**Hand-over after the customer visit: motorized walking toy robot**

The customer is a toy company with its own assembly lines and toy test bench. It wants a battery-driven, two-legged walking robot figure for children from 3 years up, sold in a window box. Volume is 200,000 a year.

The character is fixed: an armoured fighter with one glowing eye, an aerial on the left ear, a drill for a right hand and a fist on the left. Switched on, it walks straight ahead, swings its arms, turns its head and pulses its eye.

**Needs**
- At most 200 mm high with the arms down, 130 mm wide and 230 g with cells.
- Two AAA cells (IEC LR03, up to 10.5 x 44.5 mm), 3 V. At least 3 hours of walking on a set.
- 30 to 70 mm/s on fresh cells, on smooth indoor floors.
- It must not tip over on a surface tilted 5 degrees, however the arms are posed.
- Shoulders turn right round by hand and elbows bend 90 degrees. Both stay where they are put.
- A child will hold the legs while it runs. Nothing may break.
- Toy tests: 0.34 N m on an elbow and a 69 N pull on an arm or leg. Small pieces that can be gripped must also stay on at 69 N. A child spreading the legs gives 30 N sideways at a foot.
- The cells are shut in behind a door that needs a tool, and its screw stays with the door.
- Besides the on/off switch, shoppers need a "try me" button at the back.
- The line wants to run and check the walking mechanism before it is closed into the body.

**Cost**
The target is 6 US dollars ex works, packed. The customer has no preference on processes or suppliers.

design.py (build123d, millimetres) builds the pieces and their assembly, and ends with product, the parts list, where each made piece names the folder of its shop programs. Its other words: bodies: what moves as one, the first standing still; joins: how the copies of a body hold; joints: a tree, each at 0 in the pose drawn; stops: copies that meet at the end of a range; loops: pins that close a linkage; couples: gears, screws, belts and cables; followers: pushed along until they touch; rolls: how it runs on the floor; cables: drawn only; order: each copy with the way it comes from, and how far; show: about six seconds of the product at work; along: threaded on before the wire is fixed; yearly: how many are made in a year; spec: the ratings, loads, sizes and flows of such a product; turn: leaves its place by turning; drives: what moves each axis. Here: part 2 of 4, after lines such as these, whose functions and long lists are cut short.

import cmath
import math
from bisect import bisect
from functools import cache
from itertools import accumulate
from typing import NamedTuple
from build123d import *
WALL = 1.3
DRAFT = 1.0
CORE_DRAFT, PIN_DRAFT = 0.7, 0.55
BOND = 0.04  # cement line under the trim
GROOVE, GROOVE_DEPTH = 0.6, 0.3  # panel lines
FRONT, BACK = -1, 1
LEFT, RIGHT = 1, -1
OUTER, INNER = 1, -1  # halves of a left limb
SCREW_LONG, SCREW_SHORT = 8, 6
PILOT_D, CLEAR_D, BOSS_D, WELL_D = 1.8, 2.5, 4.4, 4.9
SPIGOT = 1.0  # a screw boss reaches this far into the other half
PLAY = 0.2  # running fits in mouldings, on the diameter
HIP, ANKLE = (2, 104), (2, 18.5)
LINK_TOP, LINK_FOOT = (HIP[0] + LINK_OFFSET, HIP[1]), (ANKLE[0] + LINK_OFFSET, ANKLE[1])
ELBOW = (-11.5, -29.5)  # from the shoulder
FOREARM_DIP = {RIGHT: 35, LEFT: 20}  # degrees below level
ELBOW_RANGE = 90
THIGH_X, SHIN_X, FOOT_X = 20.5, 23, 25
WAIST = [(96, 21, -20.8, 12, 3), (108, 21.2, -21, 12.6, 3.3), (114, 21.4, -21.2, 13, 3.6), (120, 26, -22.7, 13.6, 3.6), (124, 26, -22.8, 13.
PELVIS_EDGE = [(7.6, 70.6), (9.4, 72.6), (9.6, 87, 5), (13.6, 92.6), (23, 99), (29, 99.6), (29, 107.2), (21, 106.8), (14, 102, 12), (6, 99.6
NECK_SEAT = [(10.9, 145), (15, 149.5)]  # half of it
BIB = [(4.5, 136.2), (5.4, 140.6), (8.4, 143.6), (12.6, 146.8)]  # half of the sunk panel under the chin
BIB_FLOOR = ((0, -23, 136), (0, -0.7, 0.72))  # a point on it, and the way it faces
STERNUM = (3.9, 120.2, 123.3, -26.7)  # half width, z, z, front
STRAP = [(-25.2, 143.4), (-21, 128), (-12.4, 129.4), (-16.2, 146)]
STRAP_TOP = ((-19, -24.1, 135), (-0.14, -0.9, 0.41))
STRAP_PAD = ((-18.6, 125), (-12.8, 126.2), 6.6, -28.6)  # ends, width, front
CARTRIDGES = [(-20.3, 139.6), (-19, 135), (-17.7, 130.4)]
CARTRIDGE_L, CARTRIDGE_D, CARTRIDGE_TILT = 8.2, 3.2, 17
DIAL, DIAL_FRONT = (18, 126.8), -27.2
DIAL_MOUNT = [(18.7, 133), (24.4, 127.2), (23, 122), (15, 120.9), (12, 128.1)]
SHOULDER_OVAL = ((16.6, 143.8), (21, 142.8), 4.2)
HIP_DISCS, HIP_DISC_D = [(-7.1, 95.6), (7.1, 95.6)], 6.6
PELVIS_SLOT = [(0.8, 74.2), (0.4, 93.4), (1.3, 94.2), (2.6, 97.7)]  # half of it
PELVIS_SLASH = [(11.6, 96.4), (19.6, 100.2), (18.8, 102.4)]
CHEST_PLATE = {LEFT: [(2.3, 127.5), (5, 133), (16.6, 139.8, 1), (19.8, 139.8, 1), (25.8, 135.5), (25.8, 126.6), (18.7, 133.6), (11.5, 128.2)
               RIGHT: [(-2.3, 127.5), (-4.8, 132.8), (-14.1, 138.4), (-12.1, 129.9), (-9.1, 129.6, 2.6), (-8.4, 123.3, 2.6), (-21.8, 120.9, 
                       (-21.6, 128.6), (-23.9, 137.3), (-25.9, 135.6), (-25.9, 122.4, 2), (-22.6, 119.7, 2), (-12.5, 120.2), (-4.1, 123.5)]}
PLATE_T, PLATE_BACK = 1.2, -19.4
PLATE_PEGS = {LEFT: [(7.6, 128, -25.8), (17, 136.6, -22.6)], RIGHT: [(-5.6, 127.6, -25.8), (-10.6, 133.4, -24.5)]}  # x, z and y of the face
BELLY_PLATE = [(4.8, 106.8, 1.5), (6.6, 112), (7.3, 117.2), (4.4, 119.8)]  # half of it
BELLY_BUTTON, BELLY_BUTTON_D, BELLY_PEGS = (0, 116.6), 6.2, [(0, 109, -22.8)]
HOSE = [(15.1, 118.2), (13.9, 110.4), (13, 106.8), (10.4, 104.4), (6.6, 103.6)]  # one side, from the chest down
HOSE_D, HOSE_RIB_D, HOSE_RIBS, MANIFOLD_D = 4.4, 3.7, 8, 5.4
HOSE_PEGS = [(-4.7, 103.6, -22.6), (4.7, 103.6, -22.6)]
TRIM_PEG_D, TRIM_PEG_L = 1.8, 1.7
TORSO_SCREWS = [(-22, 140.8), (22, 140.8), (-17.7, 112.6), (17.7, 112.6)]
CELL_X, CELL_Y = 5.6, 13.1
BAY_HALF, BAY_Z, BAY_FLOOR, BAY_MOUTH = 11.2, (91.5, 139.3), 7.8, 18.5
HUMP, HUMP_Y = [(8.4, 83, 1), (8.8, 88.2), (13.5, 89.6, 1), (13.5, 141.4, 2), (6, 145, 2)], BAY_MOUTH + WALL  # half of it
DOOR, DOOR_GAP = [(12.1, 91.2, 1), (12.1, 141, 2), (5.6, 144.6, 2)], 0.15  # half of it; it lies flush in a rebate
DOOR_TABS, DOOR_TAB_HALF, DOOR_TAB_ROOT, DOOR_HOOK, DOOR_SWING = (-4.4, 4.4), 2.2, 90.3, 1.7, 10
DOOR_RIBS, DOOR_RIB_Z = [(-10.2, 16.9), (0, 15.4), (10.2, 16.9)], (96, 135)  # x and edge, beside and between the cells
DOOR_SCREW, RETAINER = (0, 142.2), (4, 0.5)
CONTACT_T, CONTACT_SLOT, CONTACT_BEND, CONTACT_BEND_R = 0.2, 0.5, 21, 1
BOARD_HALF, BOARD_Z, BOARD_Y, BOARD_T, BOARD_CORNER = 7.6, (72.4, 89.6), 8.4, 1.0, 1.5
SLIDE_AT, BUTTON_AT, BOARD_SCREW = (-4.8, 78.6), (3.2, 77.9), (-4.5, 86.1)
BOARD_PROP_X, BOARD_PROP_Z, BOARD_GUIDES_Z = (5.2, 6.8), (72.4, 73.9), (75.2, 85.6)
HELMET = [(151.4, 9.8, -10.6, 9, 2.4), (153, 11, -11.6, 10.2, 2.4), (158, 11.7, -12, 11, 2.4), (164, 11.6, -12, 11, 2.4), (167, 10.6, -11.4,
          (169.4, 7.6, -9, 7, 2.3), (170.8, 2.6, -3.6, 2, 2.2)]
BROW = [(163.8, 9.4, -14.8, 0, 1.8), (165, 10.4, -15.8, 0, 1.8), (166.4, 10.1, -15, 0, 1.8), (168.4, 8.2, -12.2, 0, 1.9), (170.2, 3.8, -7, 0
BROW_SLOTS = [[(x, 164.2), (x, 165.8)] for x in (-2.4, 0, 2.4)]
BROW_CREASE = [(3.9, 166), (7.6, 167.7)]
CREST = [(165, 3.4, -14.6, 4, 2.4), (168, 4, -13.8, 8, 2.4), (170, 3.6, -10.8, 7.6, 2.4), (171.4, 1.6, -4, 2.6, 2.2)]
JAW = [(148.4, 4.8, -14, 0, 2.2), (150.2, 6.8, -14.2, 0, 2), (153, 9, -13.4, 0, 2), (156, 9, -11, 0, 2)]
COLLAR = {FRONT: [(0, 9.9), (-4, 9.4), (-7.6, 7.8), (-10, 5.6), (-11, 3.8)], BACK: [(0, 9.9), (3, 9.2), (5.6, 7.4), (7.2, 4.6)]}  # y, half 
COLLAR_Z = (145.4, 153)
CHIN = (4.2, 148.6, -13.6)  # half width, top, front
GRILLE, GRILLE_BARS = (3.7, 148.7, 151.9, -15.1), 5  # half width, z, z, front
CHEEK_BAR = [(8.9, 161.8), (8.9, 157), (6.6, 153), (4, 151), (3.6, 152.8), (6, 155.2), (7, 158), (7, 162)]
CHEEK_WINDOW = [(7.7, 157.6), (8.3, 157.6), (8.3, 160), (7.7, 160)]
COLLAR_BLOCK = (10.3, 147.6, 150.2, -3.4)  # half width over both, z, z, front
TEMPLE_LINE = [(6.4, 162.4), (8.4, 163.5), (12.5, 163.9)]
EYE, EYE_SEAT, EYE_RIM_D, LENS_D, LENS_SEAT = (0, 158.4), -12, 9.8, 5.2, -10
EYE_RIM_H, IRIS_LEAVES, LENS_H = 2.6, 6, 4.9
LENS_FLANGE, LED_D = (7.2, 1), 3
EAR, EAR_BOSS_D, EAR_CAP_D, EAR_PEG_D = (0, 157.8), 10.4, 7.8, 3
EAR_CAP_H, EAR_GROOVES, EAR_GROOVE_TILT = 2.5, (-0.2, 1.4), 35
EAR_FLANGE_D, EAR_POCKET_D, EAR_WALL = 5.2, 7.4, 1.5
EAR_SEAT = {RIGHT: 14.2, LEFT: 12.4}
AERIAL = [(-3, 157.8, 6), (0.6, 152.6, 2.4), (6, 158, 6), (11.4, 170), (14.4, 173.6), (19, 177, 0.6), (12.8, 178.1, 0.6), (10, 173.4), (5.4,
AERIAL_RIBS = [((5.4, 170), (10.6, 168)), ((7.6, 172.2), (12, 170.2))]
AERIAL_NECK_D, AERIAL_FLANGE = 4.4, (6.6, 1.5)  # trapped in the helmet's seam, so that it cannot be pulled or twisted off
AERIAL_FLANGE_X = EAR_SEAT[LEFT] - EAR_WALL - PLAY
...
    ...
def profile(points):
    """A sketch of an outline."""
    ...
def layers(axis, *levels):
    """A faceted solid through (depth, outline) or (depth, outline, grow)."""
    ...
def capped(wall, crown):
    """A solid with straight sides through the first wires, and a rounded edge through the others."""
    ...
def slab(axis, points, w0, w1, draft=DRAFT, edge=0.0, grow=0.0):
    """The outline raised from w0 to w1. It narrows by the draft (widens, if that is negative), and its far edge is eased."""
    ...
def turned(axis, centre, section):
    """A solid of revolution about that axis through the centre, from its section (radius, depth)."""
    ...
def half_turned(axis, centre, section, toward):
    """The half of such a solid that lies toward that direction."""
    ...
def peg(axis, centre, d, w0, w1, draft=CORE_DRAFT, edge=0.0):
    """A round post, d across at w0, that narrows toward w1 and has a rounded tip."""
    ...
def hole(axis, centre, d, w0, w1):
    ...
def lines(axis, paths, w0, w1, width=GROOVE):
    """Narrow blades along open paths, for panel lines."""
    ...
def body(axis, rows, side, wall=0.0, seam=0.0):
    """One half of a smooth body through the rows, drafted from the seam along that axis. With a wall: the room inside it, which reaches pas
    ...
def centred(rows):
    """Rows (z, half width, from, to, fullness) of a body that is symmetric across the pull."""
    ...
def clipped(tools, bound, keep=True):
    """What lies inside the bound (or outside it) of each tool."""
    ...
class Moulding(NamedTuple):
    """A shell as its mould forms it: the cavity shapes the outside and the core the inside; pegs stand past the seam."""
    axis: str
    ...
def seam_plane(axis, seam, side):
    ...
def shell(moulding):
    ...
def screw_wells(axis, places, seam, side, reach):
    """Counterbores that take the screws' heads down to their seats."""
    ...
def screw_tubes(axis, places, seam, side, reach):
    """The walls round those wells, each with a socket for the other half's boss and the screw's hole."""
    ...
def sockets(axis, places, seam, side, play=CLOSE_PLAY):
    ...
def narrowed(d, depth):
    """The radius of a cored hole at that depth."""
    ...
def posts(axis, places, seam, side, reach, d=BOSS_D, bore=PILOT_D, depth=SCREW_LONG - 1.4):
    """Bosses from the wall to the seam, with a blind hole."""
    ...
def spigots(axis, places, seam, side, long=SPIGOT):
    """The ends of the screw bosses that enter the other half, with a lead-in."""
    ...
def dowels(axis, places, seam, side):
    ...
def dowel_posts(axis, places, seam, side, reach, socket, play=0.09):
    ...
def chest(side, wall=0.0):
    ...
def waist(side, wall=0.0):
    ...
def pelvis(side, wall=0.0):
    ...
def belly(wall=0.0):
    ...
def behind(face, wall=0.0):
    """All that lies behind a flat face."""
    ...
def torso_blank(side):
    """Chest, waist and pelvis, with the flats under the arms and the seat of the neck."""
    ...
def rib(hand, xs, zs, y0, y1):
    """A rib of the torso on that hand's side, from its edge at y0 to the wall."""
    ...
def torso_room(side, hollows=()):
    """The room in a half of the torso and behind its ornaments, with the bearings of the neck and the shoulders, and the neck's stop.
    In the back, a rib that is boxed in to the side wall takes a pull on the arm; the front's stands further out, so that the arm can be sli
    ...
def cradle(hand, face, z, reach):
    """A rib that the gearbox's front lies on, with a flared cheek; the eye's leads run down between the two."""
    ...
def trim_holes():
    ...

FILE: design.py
@cache
def torso_front():
    a, b, width, front = STRAP_PAD
    with BuildPart() as outside:
        add(torso_blank(FRONT))
        marks = [slab("y", points, -14, -26, -2) for points in (both(PELVIS_SLOT), PELVIS_SLASH, flipped(PELVIS_SLASH))]
        add(clipped(marks, pelvis(FRONT, 0.45), keep=False), mode=Mode.SUBTRACT)
        add(belly())
        add(slab("y", both(BIB), -8, -30, -1.5) - behind(BIB_FLOOR), mode=Mode.SUBTRACT)
        add(slab("y", oblong(-STERNUM[0], STERNUM[0], *STERNUM[1:3]), -23, STERNUM[3], 3, 0.4))
        add(slab("y", STRAP, -10, -30) & behind(STRAP_TOP))
        add(slab("y", bar(a, b, width), -22, front, 2, 1.1))
        add(slab("y", DIAL_MOUNT, -19, DIAL_FRONT + 0.4, 1, 0.4))
        add(turned("y", DIAL, [(0, -25), (4.4, -25), (4.3, DIAL_FRONT - 0.3, 0.3), (3.5, DIAL_FRONT - 0.3), (3.2, DIAL_FRONT + 0.2), (2.7, DIAL_FRONT - 0.6, 0.3),
                               (1.9, DIAL_FRONT - 0.6), (1.6, DIAL_FRONT), (1.1, DIAL_FRONT - 0.8, 0.4), (0, DIAL_FRONT - 0.8)]))
        add(slab("y", bar(*SHOULDER_OVAL), -9, -24, 3) & chest(FRONT, -0.7))
        for at in HIP_DISCS:
            add(turned("y", at, [(0, -22.5), (1.1, -22.5, 0.4), (1.6, -21.6), (2.7, -21.6), (HIP_DISC_D / 2, -22.9), (HIP_DISC_D / 2 + 0.1, -25), (0, -25)]), mode=Mode.SUBTRACT)
        add(trim_holes(), mode=Mode.SUBTRACT)
    with BuildPart() as inside:
        add(torso_room(FRONT, [slab("y", bar(a, b, width - 2 * WALL), -20, front + 1.6, 2, 0.5), peg("y", DIAL, 6.4, -18, DIAL_FRONT + 1.7, 2, 0.8)]))
        add(belly(WALL))
        add(slab("y", both(BIB), -8, -30, -1.5, grow=1.2) - behind(BIB_FLOOR, WALL), mode=Mode.SUBTRACT)
        add([peg("y", at, HIP_DISC_D + 1.6, -24, -20.4, 12) for at in HIP_DISCS], mode=Mode.SUBTRACT)
        add(posts("y", TORSO_SCREWS, 0, FRONT, 26, depth=9), mode=Mode.SUBTRACT)
        for hand in (LEFT, RIGHT):
            add([cradle(hand, GEARBOX_FRONT, 94, 10.8), cradle(hand, GEARBOX_NOSE, 124.6, LEVER_X[0] + 1)], mode=Mode.SUBTRACT)
            add(rib(hand, (3.5, 4.6), (132, 138), -12, -28) - gearbox_envelope(), mode=Mode.SUBTRACT)
            add(rib(hand, (LEVER_X[0] + 0.1, LEVER_X[1] - 0.1), STOP_Z, STOP_Y[0], -28), mode=Mode.SUBTRACT)  # the lever's front stop
            add(rib(hand, (LINK_EYE_X[1] + 0.3, LINK_EYE_X[1] + 1.5), (LINK_TOP[1] - 2, LINK_TOP[1] + 2), LINK_TOP[0] - STUB_D / 2 - 0.2, -26), mode=Mode.SUBTRACT)  # keeps the link on
            add(rib(hand, BOARD_PROP_X, (70, BOARD_PROP_Z[1]), 0, -24), mode=Mode.SUBTRACT)  # under the motor's frame
    props = [slab("y", oblong(*sorted(hand * x for x in BOARD_PROP_X), *BOARD_PROP_Z), 0, BOARD_Y - BOARD_T - 0.05, 0.6) for hand in (LEFT, RIGHT)]  # they take a finger's push on the switches
    return Moulding("y", 0, FRONT, outside.part, inside.part, (*spigots("y", TORSO_SCREWS, 0, FRONT), *props))


def bay(grow=0.0):
    return slab("y", oblong(-BAY_HALF, BAY_HALF, *BAY_Z), BAY_FLOOR - grow, HUMP_Y + 1, -0.6, grow=grow)


@cache
def torso_back():
    # The cell bay, the contacts' slots, the switch openings and the screw wells
    (door_half, door_foot, _), fork = DOOR[0], (HIP_AXLE_D + CLOSE_PLAY) / 2
    with BuildPart() as pocket:
        add(bay())
        for z, way in zip(BAY_Z, (1, -1)):  # the contacts slide in behind these ribs
            near, far = sorted((z + way * CONTACT_SLOT, z + way * (CONTACT_SLOT + 1)))
            add([slab("y", oblong(x0, x1, near, far), BAY_FLOOR - 1, BAY_MOUTH - 2, 0.6) for x0, x1 in ((-12, -10), (-1.6, 1.6), (10, 12))], mode=Mode.SUBTRACT)
        add(slab("y", oblong(-0.55, 0.55, BAY_Z[0] - 1, BAY_Z[0] + 1), BAY_FLOOR - 1, BAY_MOUTH - 2, 0.6), mode=Mode.SUBTRACT)
        add(slab("y", oblong(-0.6, 0.6, BAY_Z[0] + 6, BAY_Z[1] - 6), BAY_FLOOR - 1, BAY_FLOOR + 3, 2), mode=Mode.SUBTRACT)
    with BuildPart() as outside:
        add(torso_blank(BACK))
        add(slab("y", both(HUMP), 0, HUMP_Y, 0.6, 0.3))
        add(pocket.part, mode=Mode.SUBTRACT)
        add(screw_wells("y", TORSO_SCREWS, 0, BACK, 18), mode=Mode.SUBTRACT)
        add(slab("y", oblong(-door_half, door_half, door_foot, COLLAR_Z[1], 1), BAY_MOUTH, HUMP_Y + 1, -1, grow=DOOR_GAP), mode=Mode.SUBTRACT)
        add([slab("y", oblong(x - DOOR_TAB_HALF, x + DOOR_TAB_HALF, DOOR_TAB_ROOT, BAY_Z[0]), BAY_MOUTH - WALL - 0.5, HUMP_Y + 1, -1, grow=0.2) for x in DOOR_TABS], mode=Mode.SUBTRACT)
        add(peg("y", DOOR_SCREW, RETAINER[0] + PLAY, BAY_MOUTH - RETAINER[1] - 0.1, HUMP_Y, -3), mode=Mode.SUBTRACT)
        add(peg("y", DOOR_SCREW, PILOT_D, BAY_MOUTH, BAY_MOUTH + 0.6 - SCREW_LONG, PIN_DRAFT), mode=Mode.SUBTRACT)
    with BuildPart() as inside:
        add(torso_room(BACK))
        add(slab("y", oblong(-7.2, 7.2, HUMP[0][1] + WALL, BAY_Z[0]), 5, BAY_MOUTH + 0.05))
        add(bay(1.2), mode=Mode.SUBTRACT)
        add(screw_tubes("y", TORSO_SCREWS, 0, BACK, 18), mode=Mode.SUBTRACT)
        add(sockets("y", TORSO_SCREWS, 0, BACK, PLAY))
        add(peg("y", DOOR_SCREW, BOSS_D, BAY_MOUTH - SCREW_LONG - 0.6, BAY_MOUTH, -CORE_DRAFT), mode=Mode.SUBTRACT)
        add(posts("y", [BOARD_SCREW], BOARD_Y, BACK, 11, depth=SCREW_SHORT), mode=Mode.SUBTRACT)
        for hand in (LEFT, RIGHT):
            add(rib(hand, (BOARD_HALF - 1, BOARD_HALF + 1.4), (BOARD_PROP_Z[0], BOARD_PROP_Z[1]), BOARD_Y, 19), mode=Mode.SUBTRACT)
            for z in BOARD_GUIDES_Z:  # they keep the board from turning about its screw
                guide = lambda x: oblong(*sorted((hand * x, hand * (BOARD_HALF + 1.4))), z, z + 1.1)
                add(layers("y", (BOARD_Y - 2.4, guide(BOARD_HALF + 0.7)), (BOARD_Y - BOARD_T, guide(BOARD_HALF + 0.1), 0.02), (19, guide(BOARD_HALF + 0.1), 0.13)), mode=Mode.SUBTRACT)
            add(rib(hand, (2.4, 3.6), (MOTOR_Z + 2, 130), GEARBOX_BACK + 0.05, BAY_FLOOR - 0.5), mode=Mode.SUBTRACT)
            add(rib(hand, (BAY_HALF + 0.6, LEVER_X[1] - 0.1), STOP_Z, STOP_Y[1], 18), mode=Mode.SUBTRACT)  # the lever's back stop
            add([rib(hand, HIP_SEAT_X, HIP_SEAT_Z, 0, 18), rib(hand, (HIP_SEAT_X[0], 27), (HIP_SEAT_Z[0], HIP_SEAT_Z[0] + 1.2), 0, 18)], mode=Mode.SUBTRACT)
            half = [(-1, fork + 0.8), (0.8, fork), (HIP[0] + fork, fork, 2)]
            add(slab("x", [(y, HIP[1] + z, *r) for y, z, *r in half] + [(y, HIP[1] - z, *r) for y, z, *r in reversed(half)], hand * CLIP_X, hand * (HIP_AXLE_L / 2 + PIN_ROOM), 0))
        add(rib(LEFT, (BOARD_HALF - 1.2, BOARD_HALF + 1.4), (BOARD_GUIDES_Z[1], BOARD_GUIDES_Z[1] + 1.1), BOARD_Y, 19), mode=Mode.SUBTRACT)
        add(slab("y", oblong(SLIDE_AT[0] - 1.3, SLIDE_AT[0] + 1.3, SLIDE_AT[1] - 2.5, SLIDE_AT[1] + 2.5), 11, 17))
        add(peg("y", BUTTON_AT, 4.4, 11, 17))
        add([slab("y", oblong(x - 1.1, x + 1.1, BAY_Z[0] - 0.3, BAY_Z[0] + CONTACT_SLOT), 5, BAY_FLOOR + 0.01, 0) for x in (-CELL_X, CELL_X)])
    return Moulding("y", 0, BACK, outside.part, inside.part)


def make_torso_front():
    return shell(torso_front())


def make_torso_back():
    return shell(torso_back())


def make_cell_door():
    # A ribbed plate that swings on two hooks at its foot
    under, tip = BAY_MOUTH - WALL, DOOR_TAB_ROOT - DOOR_HOOK
    hook = [(under, tip + 0.5), (under + 0.5, tip), (BAY_MOUTH, tip), (BAY_MOUTH, DOOR_TAB_ROOT), (HUMP_Y, DOOR_TAB_ROOT + 0.05), (HUMP_Y, BAY_Z[0] + 0.4), (BAY_MOUTH, BAY_Z[0] + 0.5),
            (under, BAY_Z[0] - 0.4)]
    with BuildPart() as door:
        add(slab("y", both(DOOR), BAY_MOUTH, HUMP_Y, 3, 0.3))
        add([slab("y", bar((-4, z), (4, z), 1.1), BAY_MOUTH + 1, HUMP_Y + 0.4, 10) for z in (98, 100.5, 103)])  # grip
        add([slab("y", oblong(x - 0.55, x + 0.55, *DOOR_RIB_Z), BAY_MOUTH, edge) for x, edge in DOOR_RIBS])
        add([slab("x", hook, x - DOOR_TAB_HALF, x + DOOR_TAB_HALF, 0) for x in DOOR_TABS])
        add(hole("y", DOOR_SCREW, CLEAR_D, BAY_MOUTH, HUMP_Y), mode=Mode.SUBTRACT)
    return door.part


class Trim(NamedTuple):
    """A piece whose back follows the torso: its shape reaches into the bed, and the pegs stand in the bed's holes."""
    shape: Part
    bed: Part


def bedded(shape, bed, pegs):
    with BuildPart() as steel:
        add(bed)
        add(pegs, mode=Mode.SUBTRACT)
    return Trim(shape + pegs, steel.part)


def trim(form):
    with BuildPart() as piece:
        add(form.shape)
        add(form.bed, mode=Mode.SUBTRACT)
    return piece.part


def trim_pegs(places):
    return [peg("y", (x, z), TRIM_PEG_D, y - 0.6, y + TRIM_PEG_L, 0, 0.3) for x, z, y in places]


@cache
def chest_plate(hand):
    return bedded(slab("y", CHEST_PLATE[hand], PLATE_BACK, -30, 0.7) & chest(FRONT, -PLATE_T), chest(FRONT, -BOND), trim_pegs(PLATE_PEGS[hand]))


def make_left_chest_plate():
    return trim(chest_plate(LEFT))


def make_right_chest_plate():
    return trim(chest_plate(RIGHT))


@cache
def belly_plate():
    with BuildPart() as plate:
        add(slab("y", both(BELLY_PLATE), -19, -28) & belly(-1.1))
        add(peg("y", BELLY_BUTTON, BELLY_BUTTON_D, -23, -27, 2, 2.4))
    return bedded(plate.part, belly(-BOND), trim_pegs(BELLY_PEGS))


def make_belly_plate():
    return trim(belly_plate())


def waist_front(x):
    """The depth of the waist's front at the hose."""
    _, half, front, _, fullness = WAIST[1]
    return front * (1 - (abs(x) / half) ** fullness) ** (1 / fullness)


@cache
def hose():
    """Two smooth pipes, two corrugated bends and the manifold between them."""
    bend = Edge.make_spline([Vector(x, z) for x, z in HOSE[1:]])
    level = HOSE[-1][1]
    with BuildPart() as side:
        add(slab("y", bar((HOSE[0][0], HOSE[0][1] - 2), (HOSE[1][0], HOSE[1][1] + 1.4), HOSE_D, 2), -15, waist_front(HOSE[0][0]) - 3.6, 1, 1.7))
        for k in range(HOSE_RIBS):
            at, way = bend.position_at(k / (HOSE_RIBS - 1)), bend.tangent_at(k / (HOSE_RIBS - 1))
            ends = [(at.X + s * way.Y * (HOSE_RIB_D / 2 - 0.95), at.Y - s * way.X * (HOSE_RIB_D / 2 - 0.95)) for s in (1, -1)]
            add(slab("y", bar(*ends, 2.1), -16, waist_front(at.X) - 2.6, 0.6, 0.7))
        add(slab("y", oblong(3.1, 6.3, level - MANIFOLD_D / 2, level + MANIFOLD_D / 2, 1.45), -18, -25, 1, 1.2))
    with BuildPart() as whole:
        add(side.part)
        mirror(about=Plane.YZ)
        add(slab("y", oblong(-3.6, 3.6, level - MANIFOLD_D / 2 + 0.2, level + MANIFOLD_D / 2 - 0.2, 1.8), -18, -24.8, 1, 1.5))
    bed = waist(FRONT, -BOND) + [belly(-BOND), pelvis(FRONT, -BOND) & slab("y", both(PELVIS_EDGE), 1, -30, grow=0.1)]
    return bedded(whole.part, bed, trim_pegs(HOSE_PEGS))


def make_hose():
    return trim(hose())


def strap_point(at):
    """Where the strap's face lies over (x, z)."""
    (x, y, z), (nx, ny, nz) = STRAP_TOP
    return Vector(at[0], y - (nx * (at[0] - x) + nz * (at[1] - z)) / ny, at[1])


@cache
def cartridge():
    """One of the three shells on the strap, drawn at the middle one's place."""
    middle, face = CARTRIDGES[1], strap_point(CARTRIDGES[1]).Y
    along = lambda s: polar(middle, s, CARTRIDGE_TILT)
    with BuildPart() as shape:
        add(slab("y", bar(along(-CARTRIDGE_L / 2 + 1.3), along(CARTRIDGE_L / 2 - 1.3), CARTRIDGE_D - 0.5), face + 2.5, face - 1.7, 1, 0.9))
        add([slab("y", bar(along(s - 0.01), along(s + 0.01), CARTRIDGE_D, 1.3), face + 2.5, face - 2.1, 1, 1) for s in (-1.2, 1.5)])
    return bedded(shape.part, behind(STRAP_TOP, -BOND), trim_pegs([(*middle, face)]))


def make_cartridge():
    return trim(cartridge())


# ================================================================ head
def collar(side, wall=0.0):
    last = len(COLLAR[side]) - 1
    levels = [(y - side * wall * (1 if k == last else 0.4), oblong(-half, half, COLLAR_Z[0] + abs(y) * 0.02, COLLAR_Z[1] + 2 * wall - abs(y) * 0.02), -wall)
              for k, (y, half) in enumerate(COLLAR[side])]
    return layers("y", *levels)

@cache
def helmet(side):
    """A half of the head, with its collar and half of the hollow neck that turns in the torso."""
    with BuildPart() as outside:
        add(body("y", centred(HELMET), side))
        if side == FRONT:
            temples = lines("y", [TEMPLE_LINE, flipped(TEMPLE_LINE)], -2, -14)
            add(clipped(temples, body("y", centred(HELMET), side, GROOVE_DEPTH), keep=False), mode=Mode.SUBTRACT)
        add(body("y", centred(CREST), side))
        add(collar(side))
        add(hole("z", (0, 0), NECK_D, NECK_END, COLLAR_Z[0] + 1) - slab("z", oblong(-5, 5, *sorted((side * NECK_FLATS / 2, side * 5))), NECK_END - 1, NECK_END + 3, 0))
        for hand in (LEFT, RIGHT):
            seat = hand * EAR_SEAT[hand]
            add(turned("x", EAR, [(0, hand * 8), (EAR_BOSS_D / 2, hand * 8), (EAR_BOSS_D / 2 - 0.3, seat - hand * 0.06, 0.8), (1, seat), (0, seat)]))
        if side == FRONT:
            creases = clipped(lines("y", [BROW_CREASE, flipped(BROW_CREASE)], -2, -17), body("y", centred(BROW), side, GROOVE_DEPTH), keep=False)
            add(body("y", centred(BROW), side).cut(*creases))
            add(lines("y", BROW_SLOTS, BROW[1][2] + 1, -17, 0.5), mode=Mode.SUBTRACT)
            add(body("y", centred(JAW), side))
            add(clipped([slab("y", points, -5, -16) for points in (CHEEK_BAR, flipped(CHEEK_BAR))], body("y", centred(HELMET), side, -1.2)))
            add(clipped([slab("y", points, -5, -16, -0.6) for points in (CHEEK_WINDOW, flipped(CHEEK_WINDOW))], body("y", centred(HELMET), side, -0.7), keep=False), mode=Mode.SUBTRACT)
            add(slab("y", oblong(-COLLAR_BLOCK[0], COLLAR_BLOCK[0], *COLLAR_BLOCK[1:3]), 0, COLLAR_BLOCK[3], 2, 0.3))
            add(slab("y", oblong(-CHIN[0], CHIN[0], COLLAR_Z[0] + 0.3, CHIN[1]), -9, CHIN[2], 1, 0.4))
            half, low, high, front = GRILLE
            add(slab("y", oblong(-half, half, low, high), -9, front, 1, 0.3))
            slots = [half * (2 * k / GRILLE_BARS - 1) for k in range(1, GRILLE_BARS)]
            add(lines("y", [[(x, low - 1), (x, high + 0.2)] for x in slots], front + 0.45, front - 1, 0.5), mode=Mode.SUBTRACT)
            add(slab("y", oblong(-12.5, -9, EAR[1] - 2.8, EAR[1] + 3.2, 0.8), -2, -6.4, 1, 0.4))
            add(peg("y", EYE, EYE_RIM_D + 1.4, -8, EYE_SEAT - 0.4, 2))
            add(peg("y", EYE, EYE_RIM_D + 0.1, EYE_SEAT, -18, -2), mode=Mode.SUBTRACT)
        else:
            add(screw_wells("y", [HEAD_SCREW], 0, side, 13), mode=Mode.SUBTRACT)
        split(bisect_by=seam_plane("y", 0, side))
    with BuildPart() as inside:
        add(body("y", centred(HELMET), side, WALL))
        add(collar(side, WALL))
        add(hole("z", (0, 0), NECK_BORE, NECK_END - 1, COLLAR_Z[0] + 2))
        for hand, neck in ((LEFT, AERIAL_NECK_D), (RIGHT, EAR_PEG_D)):
            add(hole("x", EAR, neck + 0.1, hand * 8, hand * 16))
            add(peg("x", EAR, EAR_POCKET_D, hand * 8, hand * (EAR_SEAT[hand] - EAR_WALL), 3))
        add(dowel_posts("y", HEAD_DOWELS, 0, side, 13, side == BACK, HEAD_DOWEL_PLAY), mode=Mode.SUBTRACT)
        if side == FRONT:
            add(slab("y", oblong(-3, 3, COLLAR_Z[0] + 1.6, 152.4), -8, -13))
            add(posts("y", [HEAD_SCREW], 0, side, 14, depth=9), mode=Mode.SUBTRACT)
            add(peg("y", EYE, 8, LENS_SEAT, -14, -20), mode=Mode.SUBTRACT)
            add(peg("y", EYE, LENS_D + 0.16, -9, -14))
        else:
            add(screw_tubes("y", [HEAD_SCREW], 0, side, 13), mode=Mode.SUBTRACT)
    pegs = spigots("y", [HEAD_SCREW], 0, side) + dowels("y", HEAD_DOWELS, 0, side) if side == FRONT else ()
    return Moulding("y", 0, side, outside.part, inside.part, pegs)


def make_helmet_front():
    return shell(helmet(FRONT))


def make_helmet_back():
    return shell(helmet(BACK))


def make_eye_rim():
    """A domed ring with the leaves of an iris, about the eye's axis from its seat."""
    inner, outer = LENS_D / 2 + 0.05, EYE_RIM_D / 2
    with BuildPart() as rim:
        with BuildSketch(Plane.XZ):
            add(profile([(inner, 0), (outer, 0), (outer - 0.1, 1.4, 1.2), (inner + 0.9, EYE_RIM_H, 0.6), (inner, EYE_RIM_H - 0.3)]))
        revolve(axis=Axis.Z)
        with BuildSketch(Plane.XY.offset(EYE_RIM_H - 0.45)):
            with PolarLocations(inner + 0.8, IRIS_LEAVES):
                Rectangle(2.2, 0.3, rotation=55)
        extrude(amount=1, mode=Mode.SUBTRACT)
    return rim.part


def make_lens():
    """A cap for the LED, with a flange that seats inside the helmet."""
    (flange_d, flange), socket, roof = LENS_FLANGE, LED_D / 2, LENS_H - 1.4
    with BuildPart() as lens:
        with BuildSketch(Plane.XZ):
            add(profile([(socket + 0.04, -flange), (flange_d / 2, -flange), (flange_d / 2, 0), (LENS_D / 2, 0), (LENS_D / 2 - 0.05, LENS_H, 1.8), (0, LENS_H), (0, roof), (socket, roof, 1)]))
        revolve(axis=Axis.Z)
    return lens.part


def make_ear_cap():
    """About its own axis from the helmet's boss; the flange on its peg lies inside."""
    flange, neck, cap = EAR_FLANGE_D / 2, EAR_PEG_D / 2, EAR_CAP_D / 2
    with BuildPart() as ear:
        with BuildSketch(Plane.XZ):
            add(profile([(0, -2.7), (flange, -2.6), (flange, -1.55), (neck, -1.55), (neck, 0), (cap, 0.05), (cap, EAR_CAP_H - 0.5, 1.5), (0, EAR_CAP_H)]))
        revolve(axis=Axis.Z)
        add(lines("z", [[(-cap, y), (cap, y)] for y in EAR_GROOVES], EAR_CAP_H - 0.4, EAR_CAP_H), mode=Mode.SUBTRACT)
    return ear.part


def make_aerial():
    """The left ear: a teardrop that runs up into the aerial. The flange on its neck lies inside the helmet."""
    seat, (flange_d, flange) = EAR_SEAT[LEFT] + BOND, AERIAL_FLANGE
    with BuildPart() as ear:
        add(slab("x", AERIAL, seat, seat + 2.6, 2, 0.4))
        add(peg("x", (EAR[0] + 2, EAR[1] + 0.6), 10.8, seat, seat + 3.7, 3, 3))
        add([slab("x", bar(a, b, 1.3), seat, seat + 3.1, 2, 0.3) for a, b in AERIAL_RIBS])
        add(hole("x", EAR, AERIAL_NECK_D, AERIAL_FLANGE_X, seat))
        add(peg("x", EAR, flange_d, AERIAL_FLANGE_X, AERIAL_FLANGE_X - flange, DRAFT, 0.3))
    return ear.part


def make_neck_lever():
    # Cemented on the neck's flats under the torso's top, so it also keeps the head on
    with BuildPart() as lever:
        with BuildSketch(mode=Mode.PRIVATE) as socket:
            Circle(NECK_D / 2 + BOND)
            Rectangle(2 * NECK_D, NECK_FLATS + 2 * BOND, mode=Mode.INTERSECT)
        with BuildSketch():
            Circle(NECK_D / 2 + 1.1)
            Rectangle(NECK_KNOB_X, 2.5, align=(Align.MIN, Align.CENTER))
            Rectangle(*NECK_TAIL, align=(Align.MAX, Align.CENTER))
            with Locations((NECK_KNOB_X, 0)):
                Circle(NECK_KNOB_D / 2)
            add(socket.sketch, mode=Mode.SUBTRACT)
        extrude(amount=NECK_SEAT[0][1] - WALL - 0.45 - NECK_END)
    return lever.part


# ================================================================ arms
def handed(moulding, hand):
    """Limbs are drawn as left ones."""
    return moulding if hand == LEFT else moulding.mirrored()


def hollow_layers(levels, side, wall):
    """A faceted half from the seam outward along x; with a wall, the room in it."""
    last = len(levels) - 1
    return layers("x", *[(x - side * wall * (1 if k == last else 0.3), points, -wall * (1 - 0.2 * (k == last))) for k, (x, points) in enumerate(levels)])


def arm_tenon(hand):
    return oblong(*ARM_TENON_Y, ARM_DECK[hand] - 2, ARM_DECK[hand] + ARM_TENON_H, 0.8)


def arm_pin(hand):
    return sum(ARM_TENON_Y) / 2, ARM_DECK[hand] + 3.2


def barrel(wall=0.0):
    """The profile of the right shoulder's round armour."""
    rim, disc, end, face = BARREL_D / 2 - wall, BOSS_DISC_D / 2 - wall, BARREL_HALF - wall, BOSS_DISC_HALF - wall
    half = [(0, face), (disc, face - 0.7, 0.5), (disc + 0.4, end), (rim, end - 1, 1.6)]
    return half + [(r, -y, *rest) for r, y, *rest in reversed(half)]


@cache
def shoulder_block(hand, side):
    """The inner half turns on the rocker's spigot; the outer half pins the upper arm's tenon."""
    far, deck = side * 18, ARM_DECK[hand]
    with BuildPart() as outside:
        if hand == RIGHT:
            add(hollow_layers(RIGHT_BLOCK[side], side, 0))
            add(half_turned("y", BARREL, barrel(), (side, 0, 0)))
            if side == OUTER:
                add([slab("x", bar(a, b, 1.9), RIGHT_BLOCK[OUTER][-1][0] - 0.9, far, -3) for a, b in VENTS], mode=Mode.SUBTRACT)
        else:
            add(slab("x", LEFT_DRUM, 0, side * LEFT_DRUM_HALF, 1, 1.8))
            add(slab("x", LEFT_BAND, 0, side * LEFT_BAND_HALF, 1, 0.7))
            add([peg("x", at, 2.2, 0, side * LEFT_BAND_HALF + side * 0.3, 1, 0.5) for at in LEFT_BAND_RIBS])
            if side == OUTER:
                add(layers("x", *LEFT_CAP))
                add(slab("x", LEFT_CAP_PLATE[0], 11, LEFT_CAP_PLATE[1], 3, 1.2))
        if side == INNER:
            add(peg("x", (0, 0), ARM_HUB_D[hand], -4, ARM_FACE, 1, 0.6))
            add(screw_wells("x", [BLOCK_SCREW], 0, side, 15), mode=Mode.SUBTRACT)
    with BuildPart() as inside:
        if hand == RIGHT:
            levels = RIGHT_BLOCK[side][:-1] + [(RIGHT_BLOCK[side][-1][0] - 0.6 * (side == OUTER), RIGHT_BLOCK[side][-1][1])]
            add(hollow_layers(levels, side, WALL))
            add(half_turned("y", BARREL, barrel(WALL), (side, 0, 0)))
        else:
            add(slab("x", LEFT_DRUM, -side, side * (LEFT_DRUM_HALF - WALL), 1, 0.8, -WALL))
            if side == OUTER:
                add(hollow_layers(LEFT_CAP, side, WALL))
                add(slab("x", oblong(-3, 3, -3, 4.2, 1), 9, LEFT_CAP_PLATE[1] - WALL, 3))
        add(slab("x", arm_tenon(hand), -side, side * (ARM_TENON_HALF + 0.05), grow=0.1))
        add(dowel_posts("x", [BLOCK_DOWEL], 0, side, 16, side == INNER), mode=Mode.SUBTRACT)
        if side == INNER:
            add(peg("x", (0, 0), ARM_HUB_D[hand] - 2 * WALL, -3, ARM_FACE + HUB_WALL))
            add(hole("x", (0, 0), ARM_HUB_D[hand], ARM_FACE + HUB_WALL, ARM_FACE), mode=Mode.SUBTRACT)
            add(screw_tubes("x", [BLOCK_SCREW], 0, side, 15), mode=Mode.SUBTRACT)
            add(sockets("x", [BLOCK_SCREW], 0, side))
            add(hole("x", (0, 0), ROCKER_SPIGOT_D + PLAY, -8, ARM_FACE - 1))
        else:
            add(posts("x", [BLOCK_SCREW], 0, side, 16, depth=4.6), mode=Mode.SUBTRACT)
            add(posts("x", [arm_pin(hand)], ARM_TENON_HALF + 0.05, side, 12, 3.8, 0), mode=Mode.SUBTRACT)
            add(hole("x", arm_pin(hand), ARM_PIN_D, 0, ARM_TENON_HALF + 1), mode=Mode.SUBTRACT)
    pegs = (*spigots("x", [BLOCK_SCREW], 0, side), *dowels("x", [BLOCK_DOWEL], 0, side), peg("x", arm_pin(hand), ARM_PIN_D, 0, -ARM_TENON_HALF, 0, 0.4))
    return handed(Moulding("x", 0, side, outside.part, inside.part, pegs if side == OUTER else ()), hand)


def make_left_shoulder_outer():
    return shell(shoulder_block(LEFT, OUTER))


def make_left_shoulder_inner():
    return shell(shoulder_block(LEFT, INNER))


def make_right_shoulder_outer():
    return shell(shoulder_block(RIGHT, OUTER))


def make_right_shoulder_inner():
    return shell(shoulder_block(RIGHT, INNER))


def elbow_window():
    """All that the forearm's tongue sweeps, from straight to square. Its front end stops the bent arm; the thin lip at its back end stands clear."""
    straight, half = bearing((0, 0), ELBOW), TONGUE_D / 2 + 0.02
    back, front = polar(ELBOW, TONGUE_D / 2 + PLAY, straight + 90), polar(ELBOW, half, straight - ELBOW_RANGE - 90)
    return [back, polar(back, 12, straight), polar(ELBOW, 17, straight - ELBOW_RANGE / 2), polar(front, 12, straight - ELBOW_RANGE), front]


def elbow_rib(side):
    """Stops the straightened arm. It stands on the fork's rim and cheek, clear of the spring in the outer half and tied to the friction pad in the inner one."""
    straight, cheek = bearing((0, 0), ELBOW), side * FORK_HALF
    wedge = [ELBOW, *(polar(ELBOW, FORK_D / 2, straight + turn) for turn in ELBOW_RIB)]
    return slab("x", wedge, 0, cheek, -PIN_DRAFT) - peg("x", ELBOW, ELBOW_PAD_D + 2 * PLAY, 0, cheek if side == OUTER else -TONGUE_HALF)


@cache
def upper_arm(hand, side):
    """A half of the upper arm, with one cheek of the elbow's fork. A spring round the pivot presses the tongue onto the inner cheek."""
    top, far = ARM_DECK[hand] - 0.2, side * 16
    with BuildPart() as outside:
        add(body("x", UPPER_ARM[hand], side))
        if hand == LEFT:
            for z, front, back, half, high in ARM_RINGS:
                rows = [(z + s * high, front + drop, back - drop, drop - half, half - drop, 2.3) for s, drop in ((-1.1, 1.9), (-0.7, 0.4), (0, 0), (0.7, 0.4), (1.1, 1.9))]
                add(body("x", rows, side).rotate(Axis((0, (front + back) / 2, z), (1, 0, 0)), RING_TILT))
        if side == OUTER:
            add([slab("x", bar(*ends, width, width * 0.3), 5, out, 3, 0.7) for ends, width, out in ARM_PADS[hand]])
        add(slab("x", oblong(-20, 20, top, 0), -side, far, -DRAFT), mode=Mode.SUBTRACT)
        add(slab("x", arm_tenon(hand), 0, side * ARM_TENON_HALF))
        add(peg("x", ELBOW, FORK_D, 0, side * FORK_HALF, 1, 1))
        ring = [(FORK_DISC_D / 2 - 0.7, side * (FORK_HALF - 0.35)), (FORK_DISC_D / 2, side * (FORK_HALF - 0.35)), (FORK_DISC_D / 2 + 0.2, side * 9), (FORK_DISC_D / 2 - 0.9, side * 9)]
        add(turned("x", ELBOW, ring), mode=Mode.SUBTRACT)
        if side == INNER:
            add(peg("x", ELBOW, WELL_D, ELBOW_BOSS_END - WALL, far, -CORE_DRAFT), mode=Mode.SUBTRACT)
    with BuildPart() as inside:
        add(body("x", UPPER_ARM[hand], side, WALL))
        add(slab("x", oblong(-20, 20, top - WALL, 0), -side, far, -DRAFT), mode=Mode.SUBTRACT)
        add(slab("x", oblong(ARM_TENON_Y[0] + WALL, ARM_TENON_Y[1] - WALL, top - 3, ARM_DECK[hand] + ARM_TENON_H - WALL), -side, side * (ARM_TENON_HALF - WALL)))
        add(peg("x", ELBOW, TONGUE_D + 0.6, -side, side * (TONGUE_HALF + ELBOW_SPRING.fitted)))
        add(slab("x", elbow_window(), -side, side * (TONGUE_HALF + 0.15), 0))
        add(elbow_rib(side), mode=Mode.SUBTRACT)
        add(hole("x", arm_pin(hand), ARM_PIN_D + 0.06, 0, side * 6))
        if side == OUTER:
            add(posts("x", [ELBOW], 0, side, 7, depth=FORK_HALF - 1.8), mode=Mode.SUBTRACT)
        else:
            add(posts("x", [ELBOW], -TONGUE_HALF, side, 7, ELBOW_PAD_D, 0), mode=Mode.SUBTRACT)
            add([hole("x", ELBOW, BOSS_D + 0.1, 0, ELBOW_BOSS_END), hole("x", ELBOW, CLEAR_D, 0, ELBOW_BOSS_END - 2)])
    pivot, = spigots("x", [ELBOW], 0, OUTER, -ELBOW_BOSS_END)
    return handed(Moulding("x", 0, side, outside.part, inside.part, (pivot,) if side == OUTER else ()), hand)


def make_left_upper_arm_outer():
    return shell(upper_arm(LEFT, OUTER))


def make_left_upper_arm_inner():
    return shell(upper_arm(LEFT, INNER))


def make_right_upper_arm_outer():
    return shell(upper_arm(RIGHT, OUTER))


def make_right_upper_arm_inner():
    return shell(upper_arm(RIGHT, INNER))


def tongue(side, heading):
    """Half of the forearm's tongue, about the elbow, running out along that heading. The upper arm's rib runs in the notch in its rim."""
    start, end = heading + ELBOW_RIB[0], heading + ELBOW_RIB[1] + ELBOW_RANGE + NOTCH_OVERRUN
    notch = [(0, 0), *(polar((0, 0), TONGUE_D, turn) for turn in (start, (start + end) / 2, end))]
    with BuildPart() as half:
        add(hole("x", (0, 0), TONGUE_D, 0, side * TONGUE_HALF))
        add(slab("x", notch, 0, side * TONGUE_HALF, 0), mode=Mode.SUBTRACT)
        add(hole("x", (0, 0), ELBOW_PAD_D, 0, side * TONGUE_HALF))
        corners = [polar(polar((0, 0), s, heading), TONGUE_D / 2, heading + turn) for s, turn in ((0, 90), (0, -90), (10, -90), (10, 90))]
        add(slab("x", corners, 0, side * TONGUE_HALF, 0))
    return half.part


@cache
def drill_forearm(side):
    """The right forearm, a ringed drum, drawn hanging from the elbow. The drill's flange lies between its lip and a rib."""
    flange_z, room = DRILL_FLANGE[1], DRUM_BORE / 2
    lip, neck = DRILL_STEPS[0][0] - 0.1, DRILL_STEPS[0][1] + DRILL_RIB_H + 0.15
    with BuildPart() as outside:
        add(half_turned("z", (0, 0), [(0, DRUM[0][1] + 0.15), *DRUM, (0, DRUM[-1][1] - 0.2)], (side, 0, 0)))
        add(tongue(side, -90))
        if side == INNER:
            add(screw_wells("x", [DRUM_SCREW], 0, side, 15), mode=Mode.SUBTRACT)
    with BuildPart() as inside:
        add(half_turned("z", (0, 0), [(0, -8.4), (4.2, -8.5), (8.7, -9.5), (room, -11.7), (room, flange_z + 1.4), (8.6, flange_z + 1.2), (8.6, flange_z + 0.1), (room, flange_z + 0.05),
                                      (room, lip), (neck, lip - 0.05), (neck, lip - 3), (0, lip - 3.2)], (side, 0, 0)))
        add(hole("x", (0, 0), BOSS_D + PLAY, -side, side * 4))
        add(dowel_posts("x", [DRUM_DOWEL], 0, side, 13, side == INNER), mode=Mode.SUBTRACT)
        add(screw_tubes("x", [DRUM_SCREW], 0, side, 14) if side == INNER else posts("x", [DRUM_SCREW], 0, side, 14, depth=9), mode=Mode.SUBTRACT)
    pegs = spigots("x", [DRUM_SCREW], 0, side) + dowels("x", [DRUM_DOWEL], 0, side) if side == OUTER else ()
    return Moulding("x", 0, side, outside.part, inside.part, pegs).mirrored()


def make_right_forearm_outer():
    return shell(drill_forearm(OUTER))


def make_right_forearm_inner():
    return shell(drill_forearm(INNER))


@cache
def drill():
    """Three ribbed steps and a plain, blunt tip, hollow from the flange."""
    flange_d, flange_z = DRILL_FLANGE
    steps = [point for z0, r0, z1, r1 in DRILL_STEPS for point in ((r0, z0), (r1, z1))]
    with BuildPart() as outside:
        add(turned("z", (0, 0), [(0, flange_z), (flange_d / 2, flange_z), (flange_d / 2, steps[0][1]), *steps[:-1], (*steps[-1], 2.2), (0, steps[-1][1])]))
        for step, (z0, r0, z1, r1) in enumerate(DRILL_STEPS[:-1]):
            half = r0 / 6
            rib = layers("z", (z0 + 0.9, oblong(r0 - 1.2, r0 + DRILL_RIB_H, -half, half, 0.4)), (z1 + 0.3, oblong(r1 - 1, r1 + DRILL_RIB_H - 0.1, 0.15 - half, half - 0.15, 0.4)))
            add([rib.rotate(Axis.Z, 360 * (k + step / 2 + 0.2) / DRILL_RIBS) for k in range(DRILL_RIBS)])
    with BuildPart() as inside:
        bore = [(r - 1.6, z + 1.2) for r, z in steps[1:-1]]
        add(turned("z", (0, 0), [(0, flange_z + 1), (steps[0][0] - 1.6, flange_z + 1), *bore, (1.4, steps[-1][1] + 2, 0.8), (0, steps[-1][1] + 2)]))
    return Moulding("z", flange_z, -1, outside.part, inside.part)


def make_drill():
    return shell(drill())


def forearm_body(side, wall=0.0):
    return body("x", LEFT_FOREARM, side, wall).rotate(Axis.X, 90)


@cache
def fist_forearm(side):
    """The left forearm as it stands, about the elbow: two plates on top, a cuff at the wrist and ribs on its sides."""
    ends = oblong(WRIST_Y, -FORK_D / 2 - 0.3, -25, 15)
    with BuildPart() as outside:
        add(forearm_body(side) & slab("x", ends, -side, side * 15, CORE_DRAFT))
        add(clipped(lines("x", FOREARM_RIBS, side * 3, side * 15, 1.3), forearm_body(side, -0.6)))
        add([slab("x", points, 0, side * half, 1.5, 0.55) for points, half in FOREARM_PLATES])
        add(slab("x", FOREARM_CUFF, 0, CUFF_X[side > 0], 1.5, 0.4))
        add(tongue(side, 180 + FOREARM_DIP[LEFT]))
    with BuildPart() as inside:
        add(forearm_body(side, WALL) & slab("x", ends, -side, side * 15, CORE_DRAFT, grow=-WALL))
        add(hole("x", (0, 0), BOSS_D + PLAY, -side, side * 4))
        add(hole("y", WRIST, WRIST_PEG_D + 0.1, WRIST_Y + 3, WRIST_Y - 1))
        add(dowel_posts("x", FOREARM_DOWELS, 0, side, 13, side == INNER), mode=Mode.SUBTRACT)
    return Moulding("x", 0, side, outside.part, inside.part, dowels("x", FOREARM_DOWELS, 0, side) if side == OUTER else ())


def make_left_forearm_outer():
    return shell(fist_forearm(OUTER))


def make_left_forearm_inner():
    return shell(fist_forearm(INNER))


@cache
def fist():
    """Four curled fingers and a thumb, hollow from the wrist, on a tubular peg."""
    (x0, x1), (z0, z1), back = FIST_X, FIST_Z, WRIST_Y - BOND
    pitch = (z1 - z0) / FINGERS
    with BuildPart() as outside:
        add(slab("y", oblong(x0 + 1.1, x1, z0 + 0.4, z1 + 2.4, 2.4), back, FIST_FRONT + 0.9, 1, 1.9))
        for k in range(FINGERS):
            low, high = z0 + k * pitch + 0.05, z0 + (k + 1) * pitch - 0.05
            add(slab("y", oblong(x0 + 0.3 * abs(k - 2), x1 - 1.4, low, high, 1.85), back, FIST_FRONT, 0.6, 1.6))
        add(slab("y", oblong(x0 - 0.6, -0.4, z1 + 0.1, z1 + 3.3, 1.5), back, FIST_FRONT + 2.2, 1, 1.25))  # thumb
        add(lines("y", [[(x, z0 - 1), (x, z1)] for x in (-2, 3.4)], FIST_FRONT + 0.3, FIST_FRONT - 1), mode=Mode.SUBTRACT)
    with BuildPart() as inside:
        add(slab("y", oblong(x0 + 2.6, x1 - 1.8, z0 + 4.9, z1 + 0.6, 1.2), back + 1, FIST_FRONT + 2.2))
        add(peg("y", WRIST, WRIST_PEG_D, back, FIST_FRONT, -CORE_DRAFT), mode=Mode.SUBTRACT)
        add(peg("y", WRIST, WRIST_PEG_D - 2.6, back + 1, FIST_FRONT + 2.4))
    bore, tip = WRIST_PEG_D / 2 - 1.3, back + 2.8
    spigot = turned("y", WRIST, [(bore, back), (WRIST_PEG_D / 2, back), (WRIST_PEG_D / 2, tip - 0.3), (WRIST_PEG_D / 2 - 0.3, tip), (bore, tip)])
    return Moulding("y", back, -1, outside.part, inside.part, (spigot,))


def grip_socket():
    return slab("z", oblong(*GRIP_SOCKET), FIST_Z[1] - 0.6, FIST_Z[1] + 30, -DRAFT)


def make_fist():
    with BuildPart() as piece:
        add(shell(fist()))
        add(grip_socket(), mode=Mode.SUBTRACT)
    return piece.part


# ================================================================ legs
@cache
def thigh(side):
    """A half of the left thigh. The leg lever and the link come in through a window in the inner half; two screws clamp the lever's web between the halves."""
    far, face = THIGH_X + side * 14, TENON_X[side > 0]
    under_knee = oblong(-26, 10, 50, KNEE_TOP + 0.2)
    with BuildPart() as outside:
        add(body("x", THIGH, side, seam=THIGH_X))
        add(clipped(lines("x", THIGH_LINES[side], THIGH_X - side, far), body("x", THIGH, side, GROOVE_DEPTH, THIGH_X), keep=False), mode=Mode.SUBTRACT)
        add(slab("x", under_knee, THIGH_X - side, far, -DRAFT), mode=Mode.SUBTRACT)
        add(slab("x", TENON, THIGH_X, face))
        if side == INNER:
            add(screw_wells("x", THIGH_SCREWS, LEVER_SEAT, side, 12), mode=Mode.SUBTRACT)
    with BuildPart() as inside:
        add(body("x", THIGH, side, WALL, THIGH_X))
        add(slab("x", under_knee, THIGH_X - side, far, -DRAFT, grow=WALL), mode=Mode.SUBTRACT)
        add(slab("x", oblong(TENON[0][0] + WALL, TENON[1][0] - WALL, TENON[0][1] + WALL, 63, 0.5), THIGH_X - side, face - side * WALL))
        add(hole("x", TENON_PIN, KEY_D + 0.06, THIGH_X, face + side))
        add(slab("x", oblong(TENON[0][0] + WALL + 0.05, TENON[1][0] - WALL - 1.5, 49, 53), THIGH_X - side, THIGH_X + (3.7 if side == OUTER else -0.6), 0))  # the link passes here
        if side == INNER:
            add(screw_tubes("x", THIGH_SCREWS, LEVER_SEAT, side, 12), mode=Mode.SUBTRACT)
            add(slab("x", oblong(THIGH_WINDOW[0], 9, THIGH_WINDOW[1], 102), THIGH_X + 1, far, 0.5))
        else:
            add(posts("x", THIGH_SCREWS, THIGH_X, side, 14, THIGH_POST_D, depth=5.4), mode=Mode.SUBTRACT)
    pegs = spigots("x", THIGH_SCREWS, THIGH_X, side, LEVER_T + SPIGOT - 0.2) if side == OUTER else ()
    return Moulding("x", THIGH_X, side, outside.part, inside.part, pegs)


def make_left_thigh_outer():
    return shell(thigh(OUTER))


def make_left_thigh_inner():
    return shell(thigh(INNER))


def make_right_thigh_outer():
    return shell(thigh(OUTER).mirrored())


def make_right_thigh_inner():
    return shell(thigh(INNER).mirrored())

@cache
def shin(side):
    """A half of the left shin: calf, ribbed front, pistons on the side, two bumps on the heel and a skirt over the foot."""
    far, start = SHIN_X + side * 18, SHIN_X - side
    out = lambda distance, middle=SHIN_X: middle + side * distance
    top = [(GUARD_SEAT[0], KNEE_TOP), GUARD_SEAT, (-26, GUARD_SEAT[1])]
    flare = (FOOT_X - SHIN_X) * side  # the lower end stands over the foot
    with BuildPart() as outside:
        add(body("x", SHIN, side, seam=SHIN_X))
        add(clipped(lines("x", SHIN_LINES, start, far, 0.8), body("x", SHIN, side, GROOVE_DEPTH, SHIN_X), keep=False), mode=Mode.SUBTRACT)
        add(clipped(lines("x", [PISTON_STRUT], out(4), far, STRUT_W), body("x", SHIN, side, -0.9, SHIN_X)))
        marks = [*lines("x", CALF_LINES, out(3), far, 1), slab("x", bar(*CALF_DIMPLE), out(3), far, 0)]
        add(body("x", CALF, side, seam=SHIN_X).cut(*clipped(marks, body("x", CALF, side, 0.45, SHIN_X), keep=False)))
        add(slab("x", [*SKIRT, (18, KNEE_TOP), *top], start, far, 0.7), mode=Mode.INTERSECT)
        add([slab("x", [(-19, z0), (front - 0.4, z0, 0.3), (front + 0.4, z1, 0.3), (-19, z1)], SHIN_X, out(SHIN_RIB_HALF), 1, 0.4) for z0, z1, front in SHIN_RIBS])
        for y, z, tip in HEEL_BUMPS:
            rim, dome = out(tip - 2.8, FOOT_X), out(tip, FOOT_X)
            add(turned("x", (y, z), [(0, out(3)), (HEEL_BUMP_D / 2 + 0.8, out(3)), (HEEL_BUMP_D / 2 + 0.5, rim, 0.4), (HEEL_BUMP_D / 2 - 0.1, rim), (HEEL_BUMP_D / 2 - 0.3, dome, 2.5), (0, dome)]))
        for a, b, width, reach in PISTONS:
            add(slab("x", bar(a, b, width), out(4.6), out(reach + flare / 4), 1, 0.36 * width))
        add(slab("x", PISTON_KNUCKLE, out(7), out(12.2 + flare / 2), 5, 0.9))
    with BuildPart() as inside:
        add(body("x", SHIN, side, WALL, SHIN_X))
        add(body("x", CALF, side, WALL + 0.1, SHIN_X))
        add(slab("x", [(-28, 0), (20, 0), (20, KNEE_TOP), *top[:2], (-28, GUARD_SEAT[1])], start, far, 0.7, grow=-WALL), mode=Mode.INTERSECT)
        add([peg("x", (y, z), HEEL_BUMP_D - 3, out(1), out(tip - 1.6, FOOT_X), 3, 1.1) for y, z, tip in HEEL_BUMPS])
        add(slab("x", TENON, start, TENON_X[side > 0] + side * 0.05, 0.5, grow=0.12))
        add(slab("x", oblong(GUARD_SEAT[0] - 1, GUARD_SEAT[0] + 3, *GUARD_TONGUE[:2]), start, out(GUARD_TONGUE[2] + 0.05), 0, grow=0.05))
        add(posts("x", [TENON_PIN], TENON_X[side > 0] + side * 0.05, side, 8, 4, 0), mode=Mode.SUBTRACT)
        add(peg("x", TENON_PIN, KEY_D, TENON_X[side > 0] + side, TENON_X[side > 0] - side * 1.6, 0, 0.3), mode=Mode.SUBTRACT)
        add(posts("x", [ANKLE], out(ANKLE_HALF + 0.15, FOOT_X), side, 6, 4.4, PIN_D + 0.08, ANKLE_PIN_L / 2 + PIN_ROOM - ANKLE_HALF), mode=Mode.SUBTRACT)
        add(dowel_posts("x", SHIN_DOWELS, SHIN_X, side, 16, side == INNER, SHIN_DOWEL_PLAY), mode=Mode.SUBTRACT)
    return Moulding("x", SHIN_X, side, outside.part, inside.part, dowels("x", SHIN_DOWELS, SHIN_X, side) if side == OUTER else ())


def make_left_shin_outer():
    return shell(shin(OUTER))


def make_left_shin_inner():
    return shell(shin(INNER))


def make_right_shin_outer():
    return shell(shin(OUTER).mirrored())


def make_right_shin_inner():
    return shell(shin(INNER).mirrored())


@cache
def knee_guard(hand, side):
    """The right guard has two rolls, the left one a ridge, and both a stepped top; a screw goes through the side discs. Drawn about its seam."""
    back, disc, ledge = GUARD_SEAT[0] - BOND, GUARD_DISC[hand], KNEE_TOP + 0.3
    bound = [(back, 40), (back, ledge), (GUARD_BACK[0][0], ledge), *GUARD_BACK, (-32, 73), (-32, 40)]
    ends = oblong(-34, -10, GUARD[hand][0][0] + 0.05, GUARD[hand][-1][0] - 0.05)
    with BuildPart() as outside:
        add(body("x", GUARD[hand], side))
        add(slab("x", bound, 0, side * 10, 0.6) & slab("x", ends, 0, side * 10), mode=Mode.INTERSECT)
        add(peg("x", disc, GUARD_DISC_D, 0, side * GUARD_DISC_HALF, 1, 0.7))
        if hand == RIGHT:
            add([peg("x", at, GUARD_ROLL_D, 0, side * (7.4 - 0.4 * k), 1, 0.8) for k, at in enumerate(GUARD_ROLLS)])
        else:
            add(slab("x", GUARD_BAND, 0, side * 4.6, 2, 0.4))
            add(slab("x", GUARD_RIDGE, 0, side * 2.9, 2, 1))
        add([peg("x", at, 1.9, 0, side * GUARD_STEP_HALF[hand], 1, 0.6) for at in GUARD_STEPS[hand]])
        add(slab("x", oblong(back - 0.5, back + 2, *GUARD_TONGUE[:2]), 0, side * GUARD_TONGUE[2], 0))
        if side == INNER:
            add(peg("x", disc, WELL_D, side * (GUARD_DISC_HALF - 2.6), side * 12, -CORE_DRAFT), mode=Mode.SUBTRACT)
    with BuildPart() as inside:
        add(body("x", GUARD[hand], side, WALL))
        add(slab("x", bound, -side, side * GUARD_BOSS, 0.6, grow=-WALL) & slab("x", ends, -side, side * 10, grow=-WALL), mode=Mode.INTERSECT)
        if hand == RIGHT:
            add([peg("x", at, GUARD_ROLL_D - 2.6, -side, side * 4.4) for at in GUARD_ROLLS])
        if side == INNER:
            add(peg("x", disc, BOSS_D + 0.4, -side, side * GUARD_BOSS))
            add(hole("x", disc, CLEAR_D, 0, side * 8))
        else:
            add(posts("x", [disc], 0, side, 7, bore=0), mode=Mode.SUBTRACT)
            add(slab("x", oblong(disc[0] - 1.6, -10, disc[1] - 1.2, 72), 0, side * 7, -CORE_DRAFT), mode=Mode.SUBTRACT)
            add(peg("x", disc, 2 * narrowed(PILOT_D, GUARD_BOSS), 0, side * (GUARD_DISC_HALF - 4), PIN_DRAFT))
    boss = turned("x", disc, [(narrowed(PILOT_D, GUARD_BOSS), 0), (BOSS_D / 2, 0), (narrowed(BOSS_D, GUARD_BOSS), -GUARD_BOSS), (PILOT_D / 2, -GUARD_BOSS)])
    return handed(Moulding("x", 0, side, outside.part, inside.part, (boss,) if side == OUTER else ()), hand)


def make_left_knee_guard_outer():
    return shell(knee_guard(LEFT, OUTER))


def make_left_knee_guard_inner():
    return shell(knee_guard(LEFT, INNER))


def make_right_knee_guard_outer():
    return shell(knee_guard(RIGHT, OUTER))


def make_right_knee_guard_inner():
    return shell(knee_guard(RIGHT, INNER))


# ================================================================ feet
def tiers(levels, wall=0.0, drop=0.0):
    """A faceted body up through half outlines; with a wall, the room under it."""
    return layers("z", *[(z - max(wall * (k > 0), drop) - 0.5 * bool(wall) * (k == 0), both(half), -wall) for k, (z, half) in enumerate(levels)])


def toe_box(wall=0.0, drop=0.0):
    """The foot's sides, up to its sloping top with a rounded edge; with a wall, the room under it."""
    slope = Pos(0, TOE[0], TOE[1] - max(wall, drop)) * Rot(TOE_SLOPE, 0, 0)
    base = outline("z", both(FOOT), SOLE_Z[1] - 0.5 * bool(wall), -wall)
    rim, *crown = (outline("z", both(FOOT_TOP), -down, -wall - inward).moved(slope) for down, inward in ((1, 0), (0.3, 0.35), (0, 1)))
    return capped([base, rim], crown)


def vamp():
    wires = [outline("z", both(half), z) for z, half in VAMP + VAMP_DOME]
    return capped(wires[:2], wires[2:])


def axle_seats():
    """y and z of the rollers' axles and the pawls' pins, and the x at which their seats begin and end."""
    seats = ((0, 0), ROLLER_HALF, AXLE_L), (PAWL_PIVOT, PAWL_HALF, PAWL_PIN_L)
    return [(y + dy, ROLLER_D / 2 + dz, half + ROLLER_FLOAT, long / 2 + PIN_ROOM) for y in ROLLERS_Y for (dy, dz), half, long in seats]


def foot_pin_holes():
    """The ankle pin is pressed into the first; the link's pin runs in the second."""
    return [hole("x", at, d, -30, 30) for at, d in ((ANKLE, PUSHED_BORE), (LINK_FOOT, FREE_BORE))]
